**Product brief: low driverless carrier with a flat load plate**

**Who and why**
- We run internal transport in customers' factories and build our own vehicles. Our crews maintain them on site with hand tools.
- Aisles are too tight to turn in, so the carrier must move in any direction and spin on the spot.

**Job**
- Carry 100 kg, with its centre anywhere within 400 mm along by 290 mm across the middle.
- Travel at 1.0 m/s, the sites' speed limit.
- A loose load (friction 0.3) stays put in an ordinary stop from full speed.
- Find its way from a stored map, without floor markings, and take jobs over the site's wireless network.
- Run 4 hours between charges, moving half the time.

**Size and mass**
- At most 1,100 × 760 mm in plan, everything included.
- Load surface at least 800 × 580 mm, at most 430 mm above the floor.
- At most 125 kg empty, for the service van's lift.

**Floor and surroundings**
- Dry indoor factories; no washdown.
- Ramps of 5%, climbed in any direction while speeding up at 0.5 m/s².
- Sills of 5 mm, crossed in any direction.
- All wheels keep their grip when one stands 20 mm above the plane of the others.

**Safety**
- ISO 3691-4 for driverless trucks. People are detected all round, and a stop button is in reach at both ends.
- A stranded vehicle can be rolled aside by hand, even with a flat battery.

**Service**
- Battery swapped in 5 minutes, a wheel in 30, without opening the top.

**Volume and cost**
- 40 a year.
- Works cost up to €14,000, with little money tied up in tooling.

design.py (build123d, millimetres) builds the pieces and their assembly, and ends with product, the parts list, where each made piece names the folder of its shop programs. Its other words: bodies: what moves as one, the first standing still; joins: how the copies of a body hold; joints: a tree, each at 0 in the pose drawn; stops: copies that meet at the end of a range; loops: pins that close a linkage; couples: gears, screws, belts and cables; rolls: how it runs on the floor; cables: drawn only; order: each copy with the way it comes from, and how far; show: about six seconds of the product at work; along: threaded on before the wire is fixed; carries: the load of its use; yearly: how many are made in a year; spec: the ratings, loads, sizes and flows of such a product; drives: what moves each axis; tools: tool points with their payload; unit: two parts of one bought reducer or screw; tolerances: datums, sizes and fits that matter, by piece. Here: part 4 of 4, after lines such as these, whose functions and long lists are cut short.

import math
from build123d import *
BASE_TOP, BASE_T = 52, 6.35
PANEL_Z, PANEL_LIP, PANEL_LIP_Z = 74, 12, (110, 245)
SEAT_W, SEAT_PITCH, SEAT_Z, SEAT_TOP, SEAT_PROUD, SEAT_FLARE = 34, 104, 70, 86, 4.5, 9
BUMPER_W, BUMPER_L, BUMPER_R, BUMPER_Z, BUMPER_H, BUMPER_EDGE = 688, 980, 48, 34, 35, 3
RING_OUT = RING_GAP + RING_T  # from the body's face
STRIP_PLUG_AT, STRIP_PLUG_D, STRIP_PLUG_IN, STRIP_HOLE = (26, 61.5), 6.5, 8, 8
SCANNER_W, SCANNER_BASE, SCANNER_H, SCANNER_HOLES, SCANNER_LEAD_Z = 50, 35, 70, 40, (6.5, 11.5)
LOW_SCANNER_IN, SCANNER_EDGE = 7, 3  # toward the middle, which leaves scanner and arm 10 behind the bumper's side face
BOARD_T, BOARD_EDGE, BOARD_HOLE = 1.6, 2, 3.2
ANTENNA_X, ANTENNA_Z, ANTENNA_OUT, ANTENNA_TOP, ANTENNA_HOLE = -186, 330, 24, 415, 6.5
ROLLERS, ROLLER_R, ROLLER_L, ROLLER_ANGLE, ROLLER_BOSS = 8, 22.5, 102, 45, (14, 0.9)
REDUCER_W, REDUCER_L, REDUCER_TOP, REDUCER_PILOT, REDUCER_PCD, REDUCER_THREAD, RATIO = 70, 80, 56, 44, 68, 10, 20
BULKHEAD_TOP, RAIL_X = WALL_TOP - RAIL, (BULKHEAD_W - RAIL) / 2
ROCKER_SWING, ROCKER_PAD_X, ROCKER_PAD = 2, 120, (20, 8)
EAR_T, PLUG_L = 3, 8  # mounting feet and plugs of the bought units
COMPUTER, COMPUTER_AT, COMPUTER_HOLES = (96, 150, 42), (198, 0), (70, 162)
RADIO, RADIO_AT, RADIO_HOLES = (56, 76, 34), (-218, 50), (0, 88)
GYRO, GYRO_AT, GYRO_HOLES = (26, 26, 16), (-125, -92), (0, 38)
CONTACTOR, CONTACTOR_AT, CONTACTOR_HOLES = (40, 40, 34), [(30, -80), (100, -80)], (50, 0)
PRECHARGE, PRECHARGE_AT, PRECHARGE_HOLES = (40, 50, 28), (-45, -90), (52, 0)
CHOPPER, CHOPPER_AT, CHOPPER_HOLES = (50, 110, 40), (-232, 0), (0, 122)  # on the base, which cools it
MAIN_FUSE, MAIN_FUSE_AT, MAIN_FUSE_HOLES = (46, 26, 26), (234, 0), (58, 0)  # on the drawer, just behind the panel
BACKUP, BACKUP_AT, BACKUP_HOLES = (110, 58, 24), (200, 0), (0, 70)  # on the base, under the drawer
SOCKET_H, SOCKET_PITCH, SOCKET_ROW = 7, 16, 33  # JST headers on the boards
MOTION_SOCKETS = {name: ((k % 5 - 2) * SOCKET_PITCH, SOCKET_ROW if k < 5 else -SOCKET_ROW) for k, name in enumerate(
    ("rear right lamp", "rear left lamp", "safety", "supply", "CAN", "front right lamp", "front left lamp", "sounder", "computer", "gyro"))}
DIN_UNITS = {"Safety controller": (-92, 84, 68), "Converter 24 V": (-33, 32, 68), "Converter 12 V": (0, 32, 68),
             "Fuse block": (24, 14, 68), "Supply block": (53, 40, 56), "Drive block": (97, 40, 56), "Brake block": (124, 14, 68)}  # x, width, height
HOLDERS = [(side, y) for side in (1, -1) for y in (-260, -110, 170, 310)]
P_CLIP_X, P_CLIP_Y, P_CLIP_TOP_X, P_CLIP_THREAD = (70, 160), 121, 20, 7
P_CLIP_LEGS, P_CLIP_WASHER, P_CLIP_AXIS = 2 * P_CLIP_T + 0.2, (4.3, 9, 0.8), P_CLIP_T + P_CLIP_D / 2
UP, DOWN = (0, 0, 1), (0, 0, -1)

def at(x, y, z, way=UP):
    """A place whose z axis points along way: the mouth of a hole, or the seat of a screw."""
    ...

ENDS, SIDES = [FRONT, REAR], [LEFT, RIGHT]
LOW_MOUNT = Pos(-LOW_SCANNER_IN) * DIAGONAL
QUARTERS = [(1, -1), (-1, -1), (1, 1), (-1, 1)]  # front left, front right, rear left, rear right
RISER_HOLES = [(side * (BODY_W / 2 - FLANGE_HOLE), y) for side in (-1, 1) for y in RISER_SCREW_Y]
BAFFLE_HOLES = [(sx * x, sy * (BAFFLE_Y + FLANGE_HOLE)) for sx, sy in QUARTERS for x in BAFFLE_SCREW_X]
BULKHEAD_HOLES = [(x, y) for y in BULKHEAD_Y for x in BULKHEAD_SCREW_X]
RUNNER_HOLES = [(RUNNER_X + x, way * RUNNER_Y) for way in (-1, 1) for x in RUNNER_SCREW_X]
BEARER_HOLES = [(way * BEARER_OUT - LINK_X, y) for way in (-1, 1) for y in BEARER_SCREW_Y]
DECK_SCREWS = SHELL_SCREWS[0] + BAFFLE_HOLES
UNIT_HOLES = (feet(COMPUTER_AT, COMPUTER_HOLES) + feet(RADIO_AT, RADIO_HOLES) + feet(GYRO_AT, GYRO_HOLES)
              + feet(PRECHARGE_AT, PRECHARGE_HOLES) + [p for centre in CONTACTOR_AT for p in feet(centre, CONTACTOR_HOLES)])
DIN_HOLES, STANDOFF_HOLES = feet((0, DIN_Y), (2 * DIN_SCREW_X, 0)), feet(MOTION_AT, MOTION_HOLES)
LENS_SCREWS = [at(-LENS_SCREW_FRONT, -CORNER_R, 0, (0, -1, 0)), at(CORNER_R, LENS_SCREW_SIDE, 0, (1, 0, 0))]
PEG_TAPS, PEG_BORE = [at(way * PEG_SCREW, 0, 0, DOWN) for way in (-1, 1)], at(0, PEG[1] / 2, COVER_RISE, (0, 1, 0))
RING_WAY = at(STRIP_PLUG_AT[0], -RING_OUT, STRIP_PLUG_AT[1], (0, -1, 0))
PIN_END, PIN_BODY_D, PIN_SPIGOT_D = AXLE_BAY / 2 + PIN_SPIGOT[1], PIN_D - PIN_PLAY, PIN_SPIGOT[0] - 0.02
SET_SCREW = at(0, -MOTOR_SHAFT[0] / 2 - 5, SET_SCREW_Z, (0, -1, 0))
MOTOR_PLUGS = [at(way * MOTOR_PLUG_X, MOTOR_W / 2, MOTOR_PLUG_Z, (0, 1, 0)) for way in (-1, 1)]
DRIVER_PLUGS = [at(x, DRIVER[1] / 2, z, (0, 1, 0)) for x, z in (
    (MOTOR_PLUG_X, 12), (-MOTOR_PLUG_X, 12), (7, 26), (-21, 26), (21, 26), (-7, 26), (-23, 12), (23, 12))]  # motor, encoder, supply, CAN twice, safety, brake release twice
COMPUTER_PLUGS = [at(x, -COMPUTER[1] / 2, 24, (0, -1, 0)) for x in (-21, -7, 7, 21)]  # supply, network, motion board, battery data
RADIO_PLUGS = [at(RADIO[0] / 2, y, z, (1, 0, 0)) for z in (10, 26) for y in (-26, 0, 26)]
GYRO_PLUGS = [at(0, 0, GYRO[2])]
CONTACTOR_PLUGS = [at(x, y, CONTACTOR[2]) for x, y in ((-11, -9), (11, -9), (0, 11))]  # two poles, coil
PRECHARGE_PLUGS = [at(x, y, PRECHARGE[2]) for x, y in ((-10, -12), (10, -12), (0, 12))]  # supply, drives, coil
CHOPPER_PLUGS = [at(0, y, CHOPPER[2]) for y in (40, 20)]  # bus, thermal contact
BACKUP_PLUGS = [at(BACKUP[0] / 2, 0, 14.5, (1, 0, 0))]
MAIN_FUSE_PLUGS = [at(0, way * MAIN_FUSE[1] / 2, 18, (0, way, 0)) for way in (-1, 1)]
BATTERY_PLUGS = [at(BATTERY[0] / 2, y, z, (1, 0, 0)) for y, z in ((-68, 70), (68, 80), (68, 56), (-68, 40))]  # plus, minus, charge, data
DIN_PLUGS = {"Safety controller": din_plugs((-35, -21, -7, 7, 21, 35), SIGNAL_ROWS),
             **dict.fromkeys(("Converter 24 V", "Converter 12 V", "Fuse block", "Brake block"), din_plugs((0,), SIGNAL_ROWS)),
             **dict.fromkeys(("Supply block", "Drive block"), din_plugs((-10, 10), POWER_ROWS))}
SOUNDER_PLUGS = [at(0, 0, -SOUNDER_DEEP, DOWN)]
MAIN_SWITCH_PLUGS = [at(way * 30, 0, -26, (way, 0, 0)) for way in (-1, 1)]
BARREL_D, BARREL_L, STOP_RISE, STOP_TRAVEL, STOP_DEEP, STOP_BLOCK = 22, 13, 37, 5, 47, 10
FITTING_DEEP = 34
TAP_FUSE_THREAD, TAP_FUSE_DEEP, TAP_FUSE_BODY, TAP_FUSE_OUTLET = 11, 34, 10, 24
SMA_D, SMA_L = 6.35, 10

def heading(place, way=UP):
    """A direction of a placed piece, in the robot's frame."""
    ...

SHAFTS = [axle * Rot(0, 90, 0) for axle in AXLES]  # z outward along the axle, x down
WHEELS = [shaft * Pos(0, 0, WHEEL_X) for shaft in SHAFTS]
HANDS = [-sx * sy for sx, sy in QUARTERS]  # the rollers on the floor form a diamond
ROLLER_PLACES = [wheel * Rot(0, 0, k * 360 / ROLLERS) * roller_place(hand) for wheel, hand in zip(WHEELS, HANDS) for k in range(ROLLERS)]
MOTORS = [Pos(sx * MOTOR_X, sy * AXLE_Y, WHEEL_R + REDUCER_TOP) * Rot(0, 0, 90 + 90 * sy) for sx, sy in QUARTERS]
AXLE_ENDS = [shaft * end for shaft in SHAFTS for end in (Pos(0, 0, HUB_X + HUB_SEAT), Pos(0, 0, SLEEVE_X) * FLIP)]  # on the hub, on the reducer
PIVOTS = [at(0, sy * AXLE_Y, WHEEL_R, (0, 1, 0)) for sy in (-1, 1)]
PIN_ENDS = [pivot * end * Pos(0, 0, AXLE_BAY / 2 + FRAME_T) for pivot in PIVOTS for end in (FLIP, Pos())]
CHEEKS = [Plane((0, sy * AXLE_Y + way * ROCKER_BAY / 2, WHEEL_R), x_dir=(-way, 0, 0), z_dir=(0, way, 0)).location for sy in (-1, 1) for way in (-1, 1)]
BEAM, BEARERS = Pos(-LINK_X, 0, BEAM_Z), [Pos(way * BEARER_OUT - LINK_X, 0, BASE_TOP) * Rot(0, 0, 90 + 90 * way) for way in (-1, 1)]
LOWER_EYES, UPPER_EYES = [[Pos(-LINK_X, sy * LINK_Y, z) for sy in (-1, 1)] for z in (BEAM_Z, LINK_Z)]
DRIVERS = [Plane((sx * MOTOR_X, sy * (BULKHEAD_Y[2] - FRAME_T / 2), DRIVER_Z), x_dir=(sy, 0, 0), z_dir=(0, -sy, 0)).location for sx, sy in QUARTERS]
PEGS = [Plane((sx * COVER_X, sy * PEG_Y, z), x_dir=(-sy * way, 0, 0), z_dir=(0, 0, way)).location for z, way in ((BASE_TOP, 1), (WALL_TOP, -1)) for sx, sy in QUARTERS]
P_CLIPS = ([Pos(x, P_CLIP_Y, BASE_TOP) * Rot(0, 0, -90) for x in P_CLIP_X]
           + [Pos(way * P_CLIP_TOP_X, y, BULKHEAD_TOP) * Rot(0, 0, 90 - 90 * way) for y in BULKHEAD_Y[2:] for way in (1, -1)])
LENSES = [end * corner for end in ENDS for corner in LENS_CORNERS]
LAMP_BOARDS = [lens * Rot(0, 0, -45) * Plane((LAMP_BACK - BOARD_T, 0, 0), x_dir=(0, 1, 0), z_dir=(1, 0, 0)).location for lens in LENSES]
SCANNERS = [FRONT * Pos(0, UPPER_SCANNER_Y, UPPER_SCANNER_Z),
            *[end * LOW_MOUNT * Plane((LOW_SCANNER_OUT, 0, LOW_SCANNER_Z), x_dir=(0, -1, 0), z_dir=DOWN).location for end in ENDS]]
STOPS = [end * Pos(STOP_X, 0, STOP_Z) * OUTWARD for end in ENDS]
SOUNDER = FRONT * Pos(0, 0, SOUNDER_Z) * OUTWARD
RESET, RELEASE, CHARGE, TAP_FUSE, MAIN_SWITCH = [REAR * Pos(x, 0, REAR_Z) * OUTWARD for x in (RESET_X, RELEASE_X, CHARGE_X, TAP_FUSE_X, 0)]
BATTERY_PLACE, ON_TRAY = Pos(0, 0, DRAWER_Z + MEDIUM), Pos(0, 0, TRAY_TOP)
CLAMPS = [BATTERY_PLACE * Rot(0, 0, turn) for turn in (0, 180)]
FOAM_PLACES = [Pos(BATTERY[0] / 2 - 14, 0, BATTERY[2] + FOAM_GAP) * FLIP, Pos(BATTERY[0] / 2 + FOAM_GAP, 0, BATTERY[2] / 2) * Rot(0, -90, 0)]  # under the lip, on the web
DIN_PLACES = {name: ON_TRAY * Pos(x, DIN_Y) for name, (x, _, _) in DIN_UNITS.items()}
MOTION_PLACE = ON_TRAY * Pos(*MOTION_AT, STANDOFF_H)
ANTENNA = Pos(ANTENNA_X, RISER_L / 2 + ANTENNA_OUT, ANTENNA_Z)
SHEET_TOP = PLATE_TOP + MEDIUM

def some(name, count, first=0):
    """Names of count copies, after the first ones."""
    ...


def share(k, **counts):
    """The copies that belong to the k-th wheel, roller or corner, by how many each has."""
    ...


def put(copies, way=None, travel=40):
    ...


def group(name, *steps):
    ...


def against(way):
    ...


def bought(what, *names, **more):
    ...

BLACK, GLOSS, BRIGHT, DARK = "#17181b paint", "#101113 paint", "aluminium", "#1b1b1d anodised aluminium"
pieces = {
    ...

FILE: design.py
    **bought("ISO2338 4x12", "Cover pin"),
    **bought("CLINCH M4", "Shell nut", "Cover nut", "Baffle foot nut", "Baffle head nut", "Tray nut", "Fuse nut"),
    **bought("CLINCH M5", "Clamp nut"),
    **bought("STUD M4x16", "Guard stud", finish=BLACK),
    **bought("ISO10511 M4", "Guard nut"),
    **bought("ISO4035 M8", "Link nut"),
    **bought("ISO7089 M4", "Cable clamp washer"),
    **bought("TAPPING 4.2x16", "Seat screw"),
    **bought("TAPPING 2.2x6.5", "Guard screw"),
    **bought("ISO7045 M2x4", "Lens screw", finish="blackened steel"),
    # Each of these that goes into metal is fitted with medium thread locker, which is not drawn
    **bought("ROD M8x25", "Post stud"),
    **bought("ISO4026 M4x5", "Coupling screw"),
    **bought("ISO4762 M3x12", "Lower post screw"),
    **bought("ISO4762 M4x16", "Scanner post screw"),
    **bought("ISO4762 M5x16", "Motor screw", "Pillar screw", "Runner screw"),
    **bought("ISO4762 M6x20", "Bulkhead screw", "Bearer screw"),
    **bought("ISO4762 M6x25", "Housing screw"),
    **bought("ISO4762 M6x35", "Rail screw"),
    **bought("ISO4762 M8x20", "Axle screw", "Pin screw"),
    **bought("ISO4762 M8x25", "Lower link screw"),
    **bought("ISO4762 M8x50", "Upper link screw"),
    **bought("ISO7380 M3x6", "Catch screw", "Sounder screw", "Board screw"),
    **bought("ISO7380 M3x8", "Lamp screw", "Upper scanner screw"),
    **bought("ISO7380 M4x6", "Riser side screw"),
    **bought("ISO7380 M4x8", "Cover screw", "Prow screw", "Scanner bracket screw", "Main switch screw", "DIN rail screw", "Fuse screw", "Cable clamp screw", "Arch screw", "Chopper screw", "Backup screw"),
    **bought("ISO7380 M4x10", "Driver screw", "Shell screw", "Baffle screw", "Riser screw", "Unit screw", "Drawer screw"),
    **bought("ISO7380 M5x8", "Clamp screw"),
    **bought("ISO7380 M6x12", "Hanger screw"),
    **bought("ISO10642 M3x12", "Arm screw", "Upper post screw", "Sheet screw", finish="blackened steel"),
    **bought("ISO10642 M4x10", "Deck screw"),
    **bought("ISO10642 M4x25", "Stay screw"),
    **bought("ISO10642 M5x16", "Torque arm screw"),
    **bought("ISO10642 M6x25", "Cheek screw"),
    **bought("ISO10642 M8x30", "Plate screw"),
}

CORNER_NAMES = ["front left", "front right", "rear left", "rear right"]
WHEEL_NAMES, MOTOR_NAMES = [f"{name} wheel" for name in CORNER_NAMES], [f"{name} motor" for name in CORNER_NAMES]
ROCKERS, LINKS = ["front rocker", "rear rocker"], ["front link", "rear link"]
CARRIERS = [ROCKERS[sy > 0] for _, sy in QUARTERS]
WHEEL_PLATES = [some(f"Wheel plate {'right' if hand > 0 else 'left'} hand", 2, 2 * (k // 2)) for k, hand in enumerate(HANDS)]
DRIVE_BRACKETS = some("Drive bracket", 4)
GUARDS = ["Scanner guard-1", "Corner guard-1", "Scanner guard-2", "Corner guard-2"]
SHELLS = ["Front shell-1", "Rear shell-1"]
DIN_COPIES = [f"{name}-1" for name in DIN_UNITS] + some("DIN end stop", 2)
FUSE_COPIES = {block: [f"Blade fuse {amps} A-{k}" for amps in (5, 15)] for k, block in enumerate(("Supply block-1", "Drive block-1"), 1)}
RINGS, STRIPS = some("Bumper ring", 2) + some("Bumper ring side", 2), some("End contact strip", 2) + some("Side contact strip", 2)
CUSHIONS = [["Bumper corner A-2", "Bumper corner B-1"], ["Bumper corner A-1", "Bumper corner B-2"], ["Bumper side-1"], ["Bumper side-2"]]

bodies = {
    "chassis": ["Base plate-1"],
    **{name: share(k, Drive_bracket=2, Rocker_cheek=2, Rocker_bush=2, Cheek_screw=8, Dowel=8, Bearing_housing=2, Housing_screw=8, Axle_bearing_outer_ring=4, Bore_circlip=2,
                   Torque_pin=2, Torque_block=2, Torque_arm=2, Torque_arm_screw=8, Reducer_case=2, Motor_case=2, Motor_screw=8,
                   Link_spacer=1, Upper_rod_end_ball=1, Upper_link_screw=1)
       for k, name in enumerate(ROCKERS)},
    "balance beam": share(0, Balance_beam=1, Beam_pin=1, Lower_rod_end_ball=2, Lower_link_screw=2),
    **{name: share(k, Lower_rod_end=1, Link_nut=1, Upper_rod_end=1) for k, name in enumerate(LINKS)},
    **{name: WHEEL_PLATES[k] + share(k, Axle=1, Axle_bearing_inner_ring=2, Bearing_spacer=1, Axle_circlip=1, Key=1, Hub_key=1, Reducer_output=1, Hub=1,
                                     Axle_washer=2, Axle_screw=2, Roller_spindle=ROLLERS)
       for k, name in enumerate(WHEEL_NAMES)},
    **{name: share(k, Motor_rotor=1, Reducer_input=1, Coupling_screw=1) for k, name in enumerate(MOTOR_NAMES)},
    **{f"roller {i + 1}": share(i, Roller_tread=1) for i in range(len(ROLLER_PLACES))},
    "front stop": ["Stop button head-1"],
    "rear stop": ["Stop button head-2"],
}

joints = [
    # The floor sets the rockers and the beam: they stand at 0 on the level, and swing when it twists
    *[{"name": name, "type": "hinge", "on": "chassis", "moves": name, "at": list(place.position), "axis": [0, 1, 0], "range": [-ROCKER_SWING, ROCKER_SWING], "holds_by": "load"}
      for name, place in zip(ROCKERS, PIVOTS)],
    {"name": "balance beam", "type": "hinge", "on": "chassis", "moves": "balance beam", "at": list(BEAM.position), "axis": [1, 0, 0], "holds_by": "load"},
    *[{"name": name, "type": "ball", "on": "balance beam", "moves": name, "at": list(place.position), "axis": list(UP), "holds_by": "load"} for name, place in zip(LINKS, LOWER_EYES)],
    *[{"name": name, "type": "hinge", "on": CARRIERS[k], "moves": name, "at": list(WHEELS[k].position), "axis": [1, 0, 0]} for k, name in enumerate(WHEEL_NAMES)],
    *[{"name": name, "type": "hinge", "on": CARRIERS[k], "moves": name, "at": list(MOTORS[k].position), "axis": [0, 0, 1]} for k, name in enumerate(MOTOR_NAMES)],
    *[{"name": f"roller {i + 1}", "type": "hinge", "on": WHEEL_NAMES[i // ROLLERS], "moves": f"roller {i + 1}", "at": list(place.position), "axis": heading(place)}
      for i, place in enumerate(ROLLER_PLACES)],
    *[{"name": name, "type": "slide", "on": "chassis", "moves": name, "at": list(place.position), "axis": heading(place, DOWN), "range": [0, STOP_TRAVEL]}
      for name, place in zip(("front stop", "rear stop"), STOPS)],
]


def joined(how, inner, count, outers):
    """Joins each of outers to its count copies of inner."""
    return [[copy, outer, how] for k, outer in enumerate(outers) for copy in some(inner, count, k * count)]


joins = [
    *joined("press", "Axle bearing inner ring", 2, some("Axle", 4)),
    *joined("press", "Dowel", 4, DRIVE_BRACKETS),
    *joined("press", "Torque pin", 1, DRIVE_BRACKETS),
    *joined("press", "Rocker bush", 1, some("Rocker cheek", 4)),
    *joined("press", "Beam bush", 1, some("Beam bearer", 2)),
    *joined("press", "Beam pin", 1, ["Balance beam-1"]),
    *joined("press", "Shell nut", 8, SHELLS),
    *[join for name in ("Cover nut", "Baffle foot nut", "Baffle head nut") for join in joined("press", name, 2, some("Baffle", 4))],
    *joined("press", "Cover pin", 1, some("Cover post", len(PEGS))),
    *joined("weld", "Bumper hanger", 4, RINGS),  # TIG fillets on the face away from the base plate
    *[[copy, ring, "glue"] for ring, strip, cushions in zip(RINGS, STRIPS, CUSHIONS) for copy in (strip, *cushions)],
    *joined("press", "Clamp nut", 4, ["Battery tray-1"]),
    *joined("press", "Fuse nut", 2, ["Battery tray-1"]),
    *joined("press", "Tray nut", len(UNIT_HOLES + DIN_HOLES), ["Electronics tray-1"]),
    *joined("press", "Guard stud", 2, GUARDS),
    *joined("glue", "Lamp lens", 2, SHELLS),
    *joined("glue", "Rocker pad", 4, ["Base plate-1"]),
    *joined("glue", "Battery pad", 2, some("Battery clamp", 2)),
    *[[panel, catch, how] for catch, panel, how in joined("magnet", "Magnetic catch", 2, some("Middle panel", 2))],
    *[[copy, "DIN rail-1", "snap"] for copy in DIN_COPIES],
    *[[copy, block, "clamp"] for block, copies in FUSE_COPIES.items() for copy in copies],  # in the blocks' spring sockets
    *[[f"Cable holder-{k}", f"Rail-{2 if side > 0 else 1}", "snap"] for k, (side, _) in enumerate(HOLDERS, 1)],
]


def wheel_steps(k):
    out = heading(SHAFTS[k])
    return [put(share(k, Wheel_arch=1), out, 130), put(share(k, Arch_screw=4), out, 15),
            put(WHEEL_PLATES[k] + share(k, Hub=1, Roller_spindle=ROLLERS, Roller_tread=ROLLERS), out, 130), put(share(2 * k, Axle_washer=1), out, 70), put(share(2 * k, Axle_screw=1), out, 90)]


def bumper_steps(k):
    out = heading((ENDS + SIDES)[k], (0, -1, 0))
    return [group(f"bumper {k + 1}", put(RINGS[k]), put(share(k, Bumper_hanger=4), against(out), 10), put(STRIPS[k], out, 50), put(CUSHIONS[k], out, 50)),
            put(f"@bumper {k + 1}", out, 60), {"put": share(k, Hanger_screw=4), "path": [[0, 0, -25 if k < 2 else 25], [60 * v for v in out]]}]


def drive_steps(k):
    out, bearing = heading(SHAFTS[k]), lambda n: share(n, Axle_bearing_inner_ring=1, Axle_bearing_outer_ring=1)
    back = against(out)
    return group(f"drive {k + 1}", put(DRIVE_BRACKETS[k]), put(share(2 * k, Dowel=2), (0, -1, 0), 20), put(share(2 * k + 1, Dowel=2), (0, 1, 0), 20),
                 put(share(k, Torque_pin=1), back, 20), put(share(k, Bearing_housing=1), out, 30), put(share(k, Housing_screw=4), out, 50),
                 group(f"axle {k + 1}", put(share(k, Axle=1)), put(bearing(2 * k), back, 135), put(share(k, Bearing_spacer=1), back, 125),
                       put(bearing(2 * k + 1), back, 100), put(share(k, Axle_circlip=1), back, 85)),
                 put(f"@axle {k + 1}", out, 140), put(share(k, Bore_circlip=1), out, 70), put(share(k, Key=1, Hub_key=1), DOWN, 50), put(share(k, Torque_block=1), back, 15),
                 group(f"reducer {k + 1}", put(share(k, Reducer_case=1, Reducer_output=1, Reducer_input=1)), put(share(k, Torque_arm=1), out, 10), put(share(k, Torque_arm_screw=4), out, 15)),
                 put(f"@reducer {k + 1}", back, 95), put(share(2 * k + 1, Axle_washer=1), back, 15), put(share(2 * k + 1, Axle_screw=1), back, 25),
                 put(share(k, Motor_case=1, Motor_rotor=1), UP, 40), put(share(k, Motor_screw=4), UP, 125),
                 put(share(k, Coupling_screw=1), heading(MOTORS[k] * SET_SCREW), 35))


def axle_steps(k):
    """A rocker with its two drives, on its pin between two bulkheads."""
    first, second = [["End bulkhead-1", "Inner bulkhead-1"], ["Inner bulkhead-2", "End bulkhead-2"]][k]
    cheek = lambda n: group(f"cheek {n + 1}", put(share(n, Rocker_cheek=1)), put(share(n, Rocker_bush=1), heading(CHEEKS[n]), 20))
    end = lambda n: [put(share(len(AXLE_ENDS) + n, Axle_washer=1), heading(PIN_ENDS[n]), 15), put(share(n, Pin_screw=1), heading(PIN_ENDS[n]), 25)]
    rocker = group(f"rocker {k + 1}", cheek(2 * k), put(f"@cheek {2 * k + 1}"), *[step for n in (2 * k, 2 * k + 1) for step in (drive_steps(n), put(f"@drive {n + 1}", ASTERN))],
                   cheek(2 * k + 1), put(f"@cheek {2 * k + 2}", ASTERN), put(share(2 * k, Cheek_screw=4), AHEAD), put(share(2 * k + 1, Cheek_screw=4), ASTERN))
    return group(("front axle", "rear axle")[k], put(first), put(share(k, Rocker_pin=1), ASTERN, 20), *end(2 * k),
                 rocker, put(f"@rocker {k + 1}", ASTERN, 2 * PIN_END), put(second, ASTERN), *end(2 * k + 1))


def beam_steps():
    """The beam with its links and bearers. The links are set to length on a gauge, so that the body stands level."""
    steps = [put("Balance beam-1"), put("Beam pin-1", (1, 0, 0))]
    for k, way in enumerate((-1, 1)):
        steps += [group(f"link {k + 1}", put(share(k, Lower_rod_end=1, Lower_rod_end_ball=1)), put(share(k, Link_nut=1), UP, 25),
                        put(share(k, Upper_rod_end=1, Upper_rod_end_ball=1), UP, 25)),
                  put(f"@link {k + 1}", (0, way, 0), 15), put(share(k, Lower_link_screw=1), (0, way, 0)),
                  group(f"bearer {k + 1}", put(share(k, Beam_bearer=1)), put(share(k, Beam_bush=1), (-way, 0, 0), 15)), put(f"@bearer {k + 1}", (way, 0, 0), 20)]
    return group("beam", *steps)


def shell_steps(k, *fittings):
    out, inward = heading(ENDS[k], (0, -1, 0)), heading(ENDS[k], (0, 1, 0))
    steps = [put(SHELLS[k]), put(some("Shell nut", 4, 8 * k), UP, 10), put(some("Shell nut", 4, 8 * k + 4), DOWN, 10)]
    for n in (2 * k, 2 * k + 1):
        back = heading(LAMP_BOARDS[n], DOWN)
        steps += [group(f"guard {n + 1}", put(GUARDS[n]), put(share(n, Guard_stud=2), out, 20), put(share(n, Guard_block=1), inward, 20),
                        put(share(n, Guard_screw=2), heading(ENDS[k], (2 * (n % 2) - 1, 0, 0)), 15)),
                  put(f"@guard {n + 1}", out, 30), put(share(n, Guard_nut=2), inward, 15),
                  group(f"lamp {n + 1}", put(share(n, Lamp_lens=1)), put(share(n, Lamp_board=1), back, 10), put(share(n, Lamp_screw=2), back, 10)),
                  put(f"@lamp {n + 1}", back, 40), *[put(copy, heading(LENSES[n] * seat), 10) for copy, seat in zip(share(n, Lens_screw=2), LENS_SCREWS)]]
    steps += [put(share(k, Stop_button_body=1, Stop_button_head=1), out, 20), put(share(k, Panel_nut=1), inward, 20), put(share(k, Stop_button_contacts=1), inward, 20)]
    return group(("front end", "rear end")[k], *steps, *fittings)


def post_steps(k, way):
    return [group(f"cover post {k + 1}", put(share(k, Cover_post=1)), put(share(k, Cover_pin=1), heading(PEGS[k] * PEG_BORE), 15)), put(f"@cover post {k + 1}", way)]


AHEAD, ASTERN = (0, -1, 0), (0, 1, 0)
# Clinch nuts and studs go into bare sheet, before powder coat; here they go into the finished pieces
order = [
    put("Base plate-1"), put(some("Rocker pad", 4), UP),
    *[step for k in range(4) for step in post_steps(k, UP)], put(some("Lower post screw", 8), DOWN),
    axle_steps(0), axle_steps(1), put("@front axle", UP), put("@rear axle", UP), put(some("Bulkhead screw", len(BULKHEAD_HOLES)), DOWN),
    put("Link spacer-1", ASTERN), put("Link spacer-2", AHEAD), beam_steps(), put("@beam", (-1, 0, 0), 60), put(some("Bearer screw", len(BEARER_HOLES)), DOWN),
    put("Upper link screw-1", ASTERN, 60), put("Upper link screw-2", AHEAD, 60),
    put(some("Servo driver", 2), ASTERN), put(some("Driver screw", 8), ASTERN), put(some("Servo driver", 2, 2), AHEAD), put(some("Driver screw", 8, 8), AHEAD),
    *[step for k in range(4) for step in wheel_steps(k)],
    put(some("Battery runner", 2), UP), put(some("Runner screw", len(RUNNER_HOLES)), DOWN), put("Brake chopper-1", UP), put(some("Chopper screw", 2), UP),
    put("Backup battery-1", UP), put(some("Backup screw", 2), UP),
    *[put(some(name, len(P_CLIPS)), UP) for name in ("Cable clamp", "Cable clamp washer", "Cable clamp screw")],
    put(some("Tray pillar", 4), UP), put(some("Pillar screw", 4), DOWN),
    *[step for k, (sx, sy) in enumerate(QUARTERS) for step in (
        group(f"baffle {k + 1}", put(share(k, Baffle=1)), put(share(k, Baffle_foot_nut=2), UP, 10), put(share(k, Baffle_head_nut=2), DOWN, 10),
              put(share(k, Cover_nut=2), (0, sy, 0), 10)), put(f"@baffle {k + 1}", UP, 260))],
    put(some("Baffle screw", len(BAFFLE_HOLES)), DOWN),
    group("electronics", put("Electronics tray-1"), put(some("Tray nut", len(UNIT_HOLES + DIN_HOLES)), DOWN, 10),
          put(["Computer-1", "Radio-1", "Gyro-1", "Precharge unit-1", *some("Contactor", 2), "DIN rail-1"], UP),
          put(some("Unit screw", len(UNIT_HOLES)), UP, 70), put(some("DIN rail screw", 2), UP), put(DIN_COPIES[:-3], UP), put(DIN_COPIES[-3], UP), put(DIN_COPIES[-2:], UP),
          *[put(copies, UP, 15) for copies in FUSE_COPIES.values()], put(some("Board standoff", 4), UP), put("Motion board-1", UP), put(some("Board screw", 4), UP)),
    put("@electronics", UP, 120), put(some("Pillar screw", 4, 4), UP),
    shell_steps(0, put("Sounder-1", AHEAD, 50), put(some("Sounder screw", 4), ASTERN),
                put("Scanner bracket-1", UP, 60), put(some("Scanner bracket screw", 2), ASTERN)),
    shell_steps(1, put(["Reset button-1", "Brake release button-1", "Charge socket-1", "Brake tap fuse-1"], ASTERN), put([*some("Panel nut", 3, 2), "Fuse holder nut-1"], AHEAD),
                put("Main switch-1", AHEAD), put(some("Main switch screw", 2), ASTERN)),
    put("@front end", UP, 260), put("@rear end", UP, 260), put(some("Shell screw", 8), DOWN),
    *[step for k, end in enumerate(ENDS) for step in (
        group(f"low scanner {k + 1}", put(share(k, Scanner_arm=1)), put(share(k, Scanner_post=1), DOWN), put(f"Laser scanner-{k + 2}", DOWN), put(share(k, Arm_screw=6), UP)),
        {"put": [f"@low scanner {k + 1}"], "path": [heading(end, (LOW_SCANNER_IN, 0, 0)), heading(end * LOW_MOUNT, (40, 0, 0))]})],
    put(some("Scanner post screw", 4), DOWN),
    group("right rail", put("Rail-1"), put("Slot nut-1", AHEAD, 160), put("Slot nut-2", ASTERN, 160), put(some("Cable holder", 4, 4), (1, 0, 0), 15)),
    group("left rail", put("Rail-2"), put("Slot nut-3", AHEAD, 160), put("Slot nut-4", ASTERN, 160), put(some("Cable holder", 4), (-1, 0, 0), 15)),
    put("@right rail", UP), put("@left rail", UP), put(some("Rail screw", 8), UP, 50),
    group("deck", put("Deck-1"), put(some("Magnetic catch", 4), DOWN), put(some("Catch screw", 8), DOWN),
          *[step for k in range(4, 8) for step in post_steps(k, DOWN)], put(some("Upper post screw", 8), UP)),
    put(some("Scanner stay", 2), UP), put("@deck", UP, 120), put(some("Post stud", 4), UP), put(some("Load post", 4), UP),
    put(some("Deck screw", len(DECK_SCREWS)), UP), put(some("Stay screw", 2), UP), put("Deck cover-1", UP, 80), put("Riser prow-1", UP, 80), put(some("Prow screw", 4), UP),
    group("riser", put("Riser back-1"), put("Antenna-1", ASTERN), put("Antenna nut-1", AHEAD, 15)), put("@riser", UP, 80), put(some("Riser screw", 4), UP),
    put(some("Riser side screw", len(RISER_HOLES)), UP),
    put("Load plate-1", UP, 60), put(some("Plate screw", 4), UP), put("Top sheet-1", UP), put(some("Sheet screw", 4), UP),
    put("Laser scanner-1", AHEAD, 60), put(some("Upper scanner screw", 2), DOWN),
    put(some("Panel seat", 3), (1, 0, 0)), put(some("Panel seat", 3, 3), (-1, 0, 0)), put(some("Seat screw", 6), DOWN),
    *[step for k in range(4) for step in bumper_steps(k)],
    *[step for k, (sx, sy) in enumerate(QUARTERS) for step in ({"put": share(k, Louvred_cover=1), "path": [[0, -8 * sy, 0], [40 * sx, 0, 0]]},
                                                             put(share(k, Cover_screw=2), (0, -sy, 0), 15))],
    group("battery", put("Battery tray-1"), put(some("Clamp nut", 4) + some("Fuse nut", 2), DOWN, 10), put(["Battery-1", "Main fuse-1"], UP),
          *[step for k, place in enumerate(CLAMPS) for step in (
              group(f"clamp {k + 1}", put(share(k, Battery_clamp=1)), *[put(pad, heading(place * face), 10) for pad, face in zip(share(k, Battery_pad=2), FOAM_PLACES)]),
              put(f"@clamp {k + 1}", UP, 110))],
          put(some("Clamp screw", 4) + some("Fuse screw", 2), UP)),
    put("@battery", (1, 0, 0), 550), put(some("Drawer screw", 2), (1, 0, 0), 15),
    *[{"put": [f"Middle panel-{k + 1}"], "turn": {"at": list((side * Pos(0, 0, PANEL_Z)).position), "axis": heading(side, (1, 0, 0)), "angle": SEAT_FLARE - 1},
       "from": heading(side * Rot(SEAT_FLARE - 1, 0, 0)), "travel": 30} for k, side in enumerate(SIDES)],
]


def mouths(place, sockets):
    """Where the cables leave a unit's plugs."""
    return [place * socket * Pos(0, 0, PLUG_L) for socket in sockets]


def cable(d, colour, start, end, moves, carrier="chassis"):
    """From the plug at start to the plug at end, in straight runs and bends of BEND diameters.
    moves: "x40" runs along x to 40, a bare "x" to the x of the end, "s20" 20 straight out of the plug. carrier: the body under the end."""
    path = [start.position]
    for move in moves.split():
        point = Vector(path[-1])
        for part in move.split(","):
            if part[0] == "s":
                point += Vector(heading(start)) * float(part[1:])
            else:
                axis = part[0].upper()
                setattr(point, axis, float(part[1:]) if part[1:] else getattr(end.position, axis))
        path.append(point)
    path.append(end.position)
    ways = [(b - a).normalized() for a, b in zip(path, path[1:])]
    points = [(path[0], ways[0])]
    for corner, before, after in zip(path[1:], ways, ways[1:]):
        tangent = BEND * d * math.tan(math.radians(before.get_angle(after)) / 2)
        points += [(corner - before * tangent, before), (corner + after * tangent, after)]
    through = [["chassis", list(point), list(way)] for point, way in points] + [[carrier, list(path[-1]), list(ways[-1])]]
    return {"d": d, "finish": f"{colour} plastic", "through": through}


BEND = 3.6
# 10 mm2 single; 2 x 2.5 mm2, or 3 x 1.5 mm2 with a brake pair; screened pairs; 2 x 1.5 mm2; network and signal cores; 2 x 0.5 mm2 or a light lead
MAINS, POWER, ENCODER, FEED, SIGNAL, PAIR = 6, 6.5, 5, 4.5, 4, 3.2
din = {name: mouths(DIN_PLACES[name], DIN_PLUGS[name]) for name in DIN_UNITS}
safety, volts_24, volts_12, fuses, supply, drive, brakes = din.values()
battery, main_fuse = mouths(BATTERY_PLACE, BATTERY_PLUGS), mouths(BATTERY_PLACE * Pos(*MAIN_FUSE_AT), MAIN_FUSE_PLUGS)
precharge, chopper = mouths(ON_TRAY * Pos(*PRECHARGE_AT), PRECHARGE_PLUGS), mouths(Pos(*CHOPPER_AT, BASE_TOP), CHOPPER_PLUGS)
main_switch, (k1, k2) = mouths(MAIN_SWITCH, MAIN_SWITCH_PLUGS), [mouths(ON_TRAY * Pos(*centre), CONTACTOR_PLUGS) for centre in CONTACTOR_AT]
computer, radio = mouths(ON_TRAY * Pos(*COMPUTER_AT), COMPUTER_PLUGS), mouths(ON_TRAY * Pos(*RADIO_AT), RADIO_PLUGS)

drivers, motors = [mouths(place, DRIVER_PLUGS) for place in DRIVERS], [mouths(place, MOTOR_PLUGS) for place in MOTORS]
motion = {name: MOTION_PLACE * Pos(x, y, BOARD_T + SOCKET_H) for name, (x, y) in MOTION_SOCKETS.items()}
scanners = [[place * at(0, SCANNER_W / 2, z, (0, 1, 0)) for z in SCANNER_LEAD_Z] for place in SCANNERS]
lamps = [place * at(0, 0, -SOCKET_H, DOWN) for place in LAMP_BOARDS]
stops = [[place * at(x, y, -STOP_DEEP, DOWN) for x, y in ((0, 0), (-STOP_BLOCK, 12), (-STOP_BLOCK, -12))] for place in STOPS]  # two channels, third contact in and out
strips = [face * RING_WAY * at(0, 0, -RING_OUT - STRIP_PLUG_IN, DOWN) for face in ENDS + SIDES]
reset = RESET * at(0, 0, -FITTING_DEEP, DOWN)
release = [RELEASE * at(x, y, -FITTING_DEEP, DOWN) for x, y in ((4, 4), (0, -4), (-4, 4))]  # closing contact in and out, opening contact
charge = [CHARGE * at(x, y, -FITTING_DEEP, DOWN) for x, y in ((0, -3.5), (3.5, 4.5), (-3.5, 3))]  # poles, pilot, tap for the brakes
tap_fuse = [TAP_FUSE * at(0, 0, -TAP_FUSE_DEEP, DOWN), TAP_FUSE * at(0, TAP_FUSE_BODY / 2, -TAP_FUSE_OUTLET, (0, 1, 0))]
(gyro,), (sounder,) = mouths(ON_TRAY * Pos(*GYRO_AT), GYRO_PLUGS), mouths(SOUNDER, SOUNDER_PLUGS)
antenna = ANTENNA * at(0, -ANTENNA_OUT - SMA_L, 0, (0, -1, 0))
(backup,) = mouths(Pos(*BACKUP_AT, BASE_TOP), BACKUP_PLUGS)

# Supply rails
#   25.6 V battery, 100 A peak: plus through the 60 A fuse and the main switch to the supply block, minus straight to it, 10 mm2.
#   Charging, 20 A: from the socket into the battery's fused one-way port, so the socket is dead without a charger. Its pilot contacts hold the safety controller in stop.
#   25.6 V drives, 44 A rated, 88 A peak: supply block, contactors K1 and K2 in series, drive block, then a 20 A fuse and 2 x 2.5 mm2 to each driver.
#     The precharge unit fills the drivers' capacitors with 2.6 A before K1 and K2 close. Each of its 0.5 mm2 leads has a 5 A blade fuse in the block that it leaves.
#     The chopper burns what the battery doesn't take back, 10 A in a stop. Its 1.5 mm2 lead has a 15 A blade fuse in the drive block, which its 26 A blow if it sticks on.
#   24 V control, 2.5 A, 1.8 A used: a 15 A blade fuse in the supply block, a 1.5 mm2 feed, the fuse block (5 A) and a converter,
#     for the safety controller (8 W), coils (9 W), scanners (11 W), drivers' logic (10 W) and motion board (6 W).
#   12 V, 5 A: fuse block (5 A) and its converter, for the computer and the radio.
#   Brake release, 1.2 A: through the brake block's diodes, from the fuse block or, if the battery is dead, from the backup battery or a charger.
#     The charger's tap stays at 2.5 mm2 as far as its 2 A fuse, beside the socket.
#   5 V, 0.5 A and 3.3 V, 0.1 A: regulators on the motion board, for the gyro, the microcontroller and the CAN transceiver.
# Loads and inputs
#   Each motor (11 A, 22 A peak) and its brake (0.3 A): its own driver, by the orange cable. Each encoder: the same driver, by the green cable.
#   Drivers: CAN from the motion board, purple, terminated there and at the last driver. Each has its own yellow cable from the safety controller,
#     with logic supply, stop request, two channels of safe torque off, and the encoder's signals back.
#   Brakes, to push it by hand: the brown pair feeds them past the drivers' electronics, and only while the guarded button is held.
#     It runs through the third contact of each stop button and the safety controller's NC relay contact; if any of them opens, the brakes close.
#     The controller keeps that contact open until the wheels stand and torque is off, and opens it above 0.3 m/s and when a strip or a field trips.
#     The button's opening contact holds the safety controller in stop.
#   Both stop buttons (two channels each), four contact strips, reset, brake release and charge pilot: safety controller inputs, yellow.
#   The chopper's thermal contact: a safety controller input too, yellow. It drops K1, K2 and the precharge relay, and so cuts the chopper off the battery.
#   Scanners: supply, field select and field outputs at the safety controller, black; scan data by Ethernet to the radio's switch and on to the computer, blue.
#   Coils and mirror contacts of K1, K2 and the precharge unit: three safety controller outputs, yellow.
#   Four lamps (20 mA each), sounder (125 mA), gyro and the computer's serial line: motion board, white. The battery's gauge: computer, white. There is no fan.
# Stopping, with 100 kg on the plate, which slides from 2.9 m/s2
#   From the four encoders the safety controller works out speed and direction, picks the scanners' field to suit, and limits travel to 1 m/s.
#   A field or a stop button ramps the drives down at 1.5 m/s2, in 0.7 s at most; then torque goes off, K1 and K2 drop and the brakes close (IEC 60204-1 category 1).
#   The bumper is for docking only: the fields shrink to the outline at 0.1 m/s and no faster. It then stops 9 into the cushion, short of the low scanners.
# Between clips the cables are tied to each other and to adhesive mounts, which are not drawn
cables = [
    # Battery, main fuse, main switch, contactors, precharge and chopper
    cable(MAINS, "red", battery[0], main_fuse[0], "x z"),
    cable(MAINS, "red", main_fuse[1], main_switch[0], f"y45 z156 y{P_CLIP_Y} z{BASE_TOP + P_CLIP_AXIS} x{P_CLIP_TOP_X} y165 z{BULKHEAD_TOP + P_CLIP_AXIS} y x64 z"),
    cable(MAINS, "red", main_switch[1], supply[6], f"x-64 z{BULKHEAD_TOP + P_CLIP_AXIS} x{-P_CLIP_TOP_X} y140 x,z"),
    cable(MAINS, "black", battery[1], supply[7], "x212 y132 x z"),
    cable(MAINS, "red", supply[2], k1[0], "y-28 z300 x,y"),
    cable(MAINS, "red", k1[1], k2[0], "z276 x"),
    cable(MAINS, "red", k2[1], drive[3], "z300 x,y-28 z"),
    cable(MAINS, "black", supply[4], drive[4], "y124 x"),
    cable(POWER, "orange", charge[0], battery[2], "y356 z244 x188 y176 x140 z y124 x216 y"),
    cable(PAIR, "grey", supply[0], precharge[0], "y-36 x z260 y"),
    cable(PAIR, "grey", precharge[1], drive[1], "z260 y-56 x z"),
    cable(FEED, "grey", drive[5], chopper[0], "y168 x56 y132 z184 x z120 y"),
    # Drivers, motors with their brakes, and encoders
    cable(POWER, "grey", drive[2], drivers[0][2], "y-80 x24 y x"),
    cable(POWER, "grey", drive[0], drivers[1][2], "y-52 x y"),
    cable(POWER, "grey", drive[6], drivers[2][2], "x,y"),
    cable(POWER, "grey", drive[7], drivers[3][2], "y160 x8 y96 x y"),
    *[cable(POWER, "orange", driver[0], motor[0], "z", carrier) for driver, motor, carrier in zip(drivers, motors, CARRIERS)],
    *[cable(ENCODER, "green", driver[1], motor[1], "z", carrier) for driver, motor, carrier in zip(drivers, motors, CARRIERS)],
    # Drive bus, and the drivers' safety lines
    cable(SIGNAL, "purple", motion["CAN"], drivers[1][4], "z244 x z212 y"),
    cable(SIGNAL, "purple", drivers[1][3], drivers[0][4], "z212 x"),
    cable(SIGNAL, "purple", drivers[0][3], drivers[2][4], "z212 x144 y x"),
    cable(SIGNAL, "purple", drivers[2][3], drivers[3][4], "z212 y192 x y"),
    cable(ENCODER, "yellow", drivers[0][5], safety[4], "z272 x40 y-44 z x"),
    cable(ENCODER, "yellow", drivers[1][5], safety[3], "z x-136 y-64 x"),
    cable(ENCODER, "yellow", drivers[2][5], safety[17], "z y120 z272 x z"),
    cable(ENCODER, "yellow", drivers[3][5], safety[16], "z x-124 y120 x"),
    # Brake release: three fused feeds, then in series both stop buttons, the safety controller's relay contact, the button and the drivers
    cable(PAIR, "brown", fuses[3], brakes[1], "y112 z288 y-16 z x"),
    cable(POWER, "orange", charge[2], tap_fuse[0], "y372 x,z"),
    cable(PAIR, "brown", tap_fuse[1], brakes[3], "z280 y388 x144,y368 y136 x,y112,z"),
    cable(PAIR, "brown", backup, brakes[2], "x276 y132 x176 x,y146 z"),
    cable(PAIR, "brown", stops[0][1], brakes[0], "y-368 x144 z288 y-40 x100 y-16 x z"),
    cable(PAIR, "brown", stops[0][2], safety[6], "y-373 x144 z292 y-24 x z"),
    cable(PAIR, "brown", safety[23], stops[1][1], "y116 z288 y140 x-144 y372 x z"),
    cable(PAIR, "brown", stops[1][2], release[0], "y352 z252 x y384 z"),
    cable(PAIR, "brown", release[1], drivers[2][7], "y384 z276 x144 y144 x y"),
    cable(PAIR, "brown", drivers[0][7], drivers[1][6], "z208 x"),
    cable(PAIR, "brown", drivers[1][7], drivers[3][6], "z212 x-160 y x"),
    cable(PAIR, "brown", drivers[3][7], drivers[2][6], "z208 x"),
    # Converters
    cable(FEED, "grey", supply[3], fuses[1], "y-20 z220 x z"),
    cable(PAIR, "grey", fuses[2], volts_24[2], "y120 x"),
    cable(PAIR, "grey", fuses[0], volts_12[0], "y-16 x"),
    cable(PAIR, "grey", volts_24[0], safety[5], "y-16 x"),
    cable(PAIR, "grey", volts_24[1], motion["supply"], "y-20 z240 y-48 x y"),
    cable(PAIR, "grey", volts_12[1], computer[0], "y-56 x144 y-96 z x"),
    cable(PAIR, "grey", volts_12[2], radio[5], "y112 z260 x-168 y z"),
    # Stop circuit
    cable(PAIR, "yellow", k1[2], safety[10], "z y-96 x"),
    cable(PAIR, "yellow", k2[2], safety[9], "z y-100 x"),
    cable(PAIR, "yellow", precharge[2], safety[11], "z x-20 y-20 x"),
    cable(SIGNAL, "yellow", stops[0][0], safety[7], "y-348 x144 z280 y-56 z224 x z"),
    cable(SIGNAL, "yellow", stops[1][0], safety[18], "y184 x-156 z204 x z"),
    cable(PAIR, "yellow", strips[0], safety[2], "y-356 z180 y-184 z256 x y-16 z"),
    cable(PAIR, "yellow", strips[1], safety[14], "y348 x-136 z292 y116 z256 x z"),
    cable(PAIR, "yellow", strips[2], safety[15], "x276 y132 x176 y156 z260 x y112 z"),
    cable(PAIR, "yellow", strips[3], safety[12], "x-260 y132 z x"),
    cable(PAIR, "yellow", reset, safety[20], "y348 z292 y116 x z"),
    cable(PAIR, "yellow", release[2], safety[21], "y384 z288 x144 y112 x z"),
    cable(PAIR, "yellow", chopper[1], safety[13], "z200 y112 x-256 z256 x z"),
    cable(PAIR, "yellow", charge[1], safety[22], "y368 z292 y188 x z"),
    cable(PAIR, "yellow", motion["safety"], safety[0], "z256 y8 z y-16 x"),
    # Scanners and network
    cable(SIGNAL, "black", scanners[0][0], safety[8], "y-364 x-144 y-28 x,z"),
    cable(SIGNAL, "black", scanners[1][1], safety[1], "s28 x140 y-348 z248 x-144 z280 y-28 z x"),
    cable(SIGNAL, "black", scanners[2][1], safety[19], "s28 x-144 z278 y132 x,z"),
    cable(SIGNAL, "blue", scanners[0][1], radio[3], "y-356 x-144 y z"),
    cable(SIGNAL, "blue", scanners[1][0], radio[4], "s36 x144 y-356 z284 y x-144 z"),
    cable(SIGNAL, "blue", scanners[2][0], radio[2], "s36 x-144 z272 y z"),
    cable(SIGNAL, "blue", computer[1], radio[0], "y-132 z188 x-144 z y"),
    cable(PAIR, "black", antenna, radio[1], "y392 x-120 z284 x-144 y96 x-120 z x-144 y"),
    cable(PAIR, "white", computer[3], battery[3], "y-132 z x188 y"),
    # Motion board
    cable(PAIR, "white", computer[2], motion["computer"], "y-132 z184 x z240 y"),
    cable(PAIR, "white", gyro, motion["gyro"], "z248 y-116 x y"),
    cable(PAIR, "white", sounder, motion["sounder"], "y-132 x z240 y"),
    cable(PAIR, "white", lamps[0], motion["front left lamp"], "s12 y-372 z248 y-328 x-144 z272 y z248 x"),
    cable(PAIR, "white", lamps[1], motion["front right lamp"], "s12 x-188 z292 y x"),
    cable(PAIR, "white", lamps[2], motion["rear right lamp"], "s12 x-244 z292 x-188 y x"),
    cable(PAIR, "white", lamps[3], motion["rear left lamp"], "s12 y376 x144 z272 y-48 z244 x y"),
]

product = {
    "name": "Omnidirectional AGV, 100 kg, with top plate",
    "yearly": 40,
    "pieces": pieces,
    "bodies": bodies,
    "joins": joins,
    "joints": joints,
    "stops": [{"joint": name, "at": way * ROCKER_SWING, "between": [cheek, pad]} for k, (name, cheek) in enumerate(zip(ROCKERS, ("Rocker cheek-1", "Rocker cheek-4")))
              for way, pad in zip((1, -1), share(k, Rocker_pad=2))],
    "loops": [{"between": [link, rocker], "type": "ball", "at": list(place.position), "axis": [0, 1, 0]} for link, rocker, place in zip(LINKS, ROCKERS, UPPER_EYES)],
    "couples": [{"follows": MOTOR_NAMES[k], "drive": WHEEL_NAMES[k], "ratio": RATIO * sx, "between": share(k, Reducer_input=1, Reducer_output=1), "unit": True}
                for k, (sx, _) in enumerate(QUARTERS)],
    # 0.64 N m x 20 x 85% rated, twice that at the driver's peak current; 3000 rpm / 20, of which travel at 1 m/s uses 94 rpm
    "drives": [{"joint": name, "by": share(k, Motor_case=1, Motor_rotor=1), "rated": 10.9, "peak": 21.8, "speed": 900, "brake": True} for k, name in enumerate(WHEEL_NAMES)],
    # Opposed wheels also move it sideways and spin it on the spot; only straight travel is listed
    "rolls": {"along": [0, -1, 0], "wheels": [[name, *share(k, Roller_tread=ROLLERS)] for k, name in enumerate(WHEEL_NAMES)]},
    "tools": [{"on": "Top sheet-1", "at": [0, 0, SHEET_TOP], "payload_kg": 100}],
    "carries": [{"on": ["Top sheet-1"], "newtons": 981}],
    # A rocker's two brackets and two cheeks are screwed together for reaming their dowel holes, and stay a marked set
    "tolerances": {"together": [["Drive bracket", "Rocker cheek"]]},
    "cables": cables,
    "order": order,
    "show": [{"light": True, "seconds": 0.5}, {"move": {"roll": 900}, "seconds": 2.2}, {"light": False, "seconds": 0.4}, {"light": True, "seconds": 0.4},
             {"move": {"roll": 0}, "seconds": 2.2}, {"move": {"front stop": STOP_TRAVEL}, "seconds": 0.3}],
    "spec": {"size": [BUMPER_L, BUMPER_W, ANTENNA_TOP], "grams": 112000, "volts": 25.6},
}
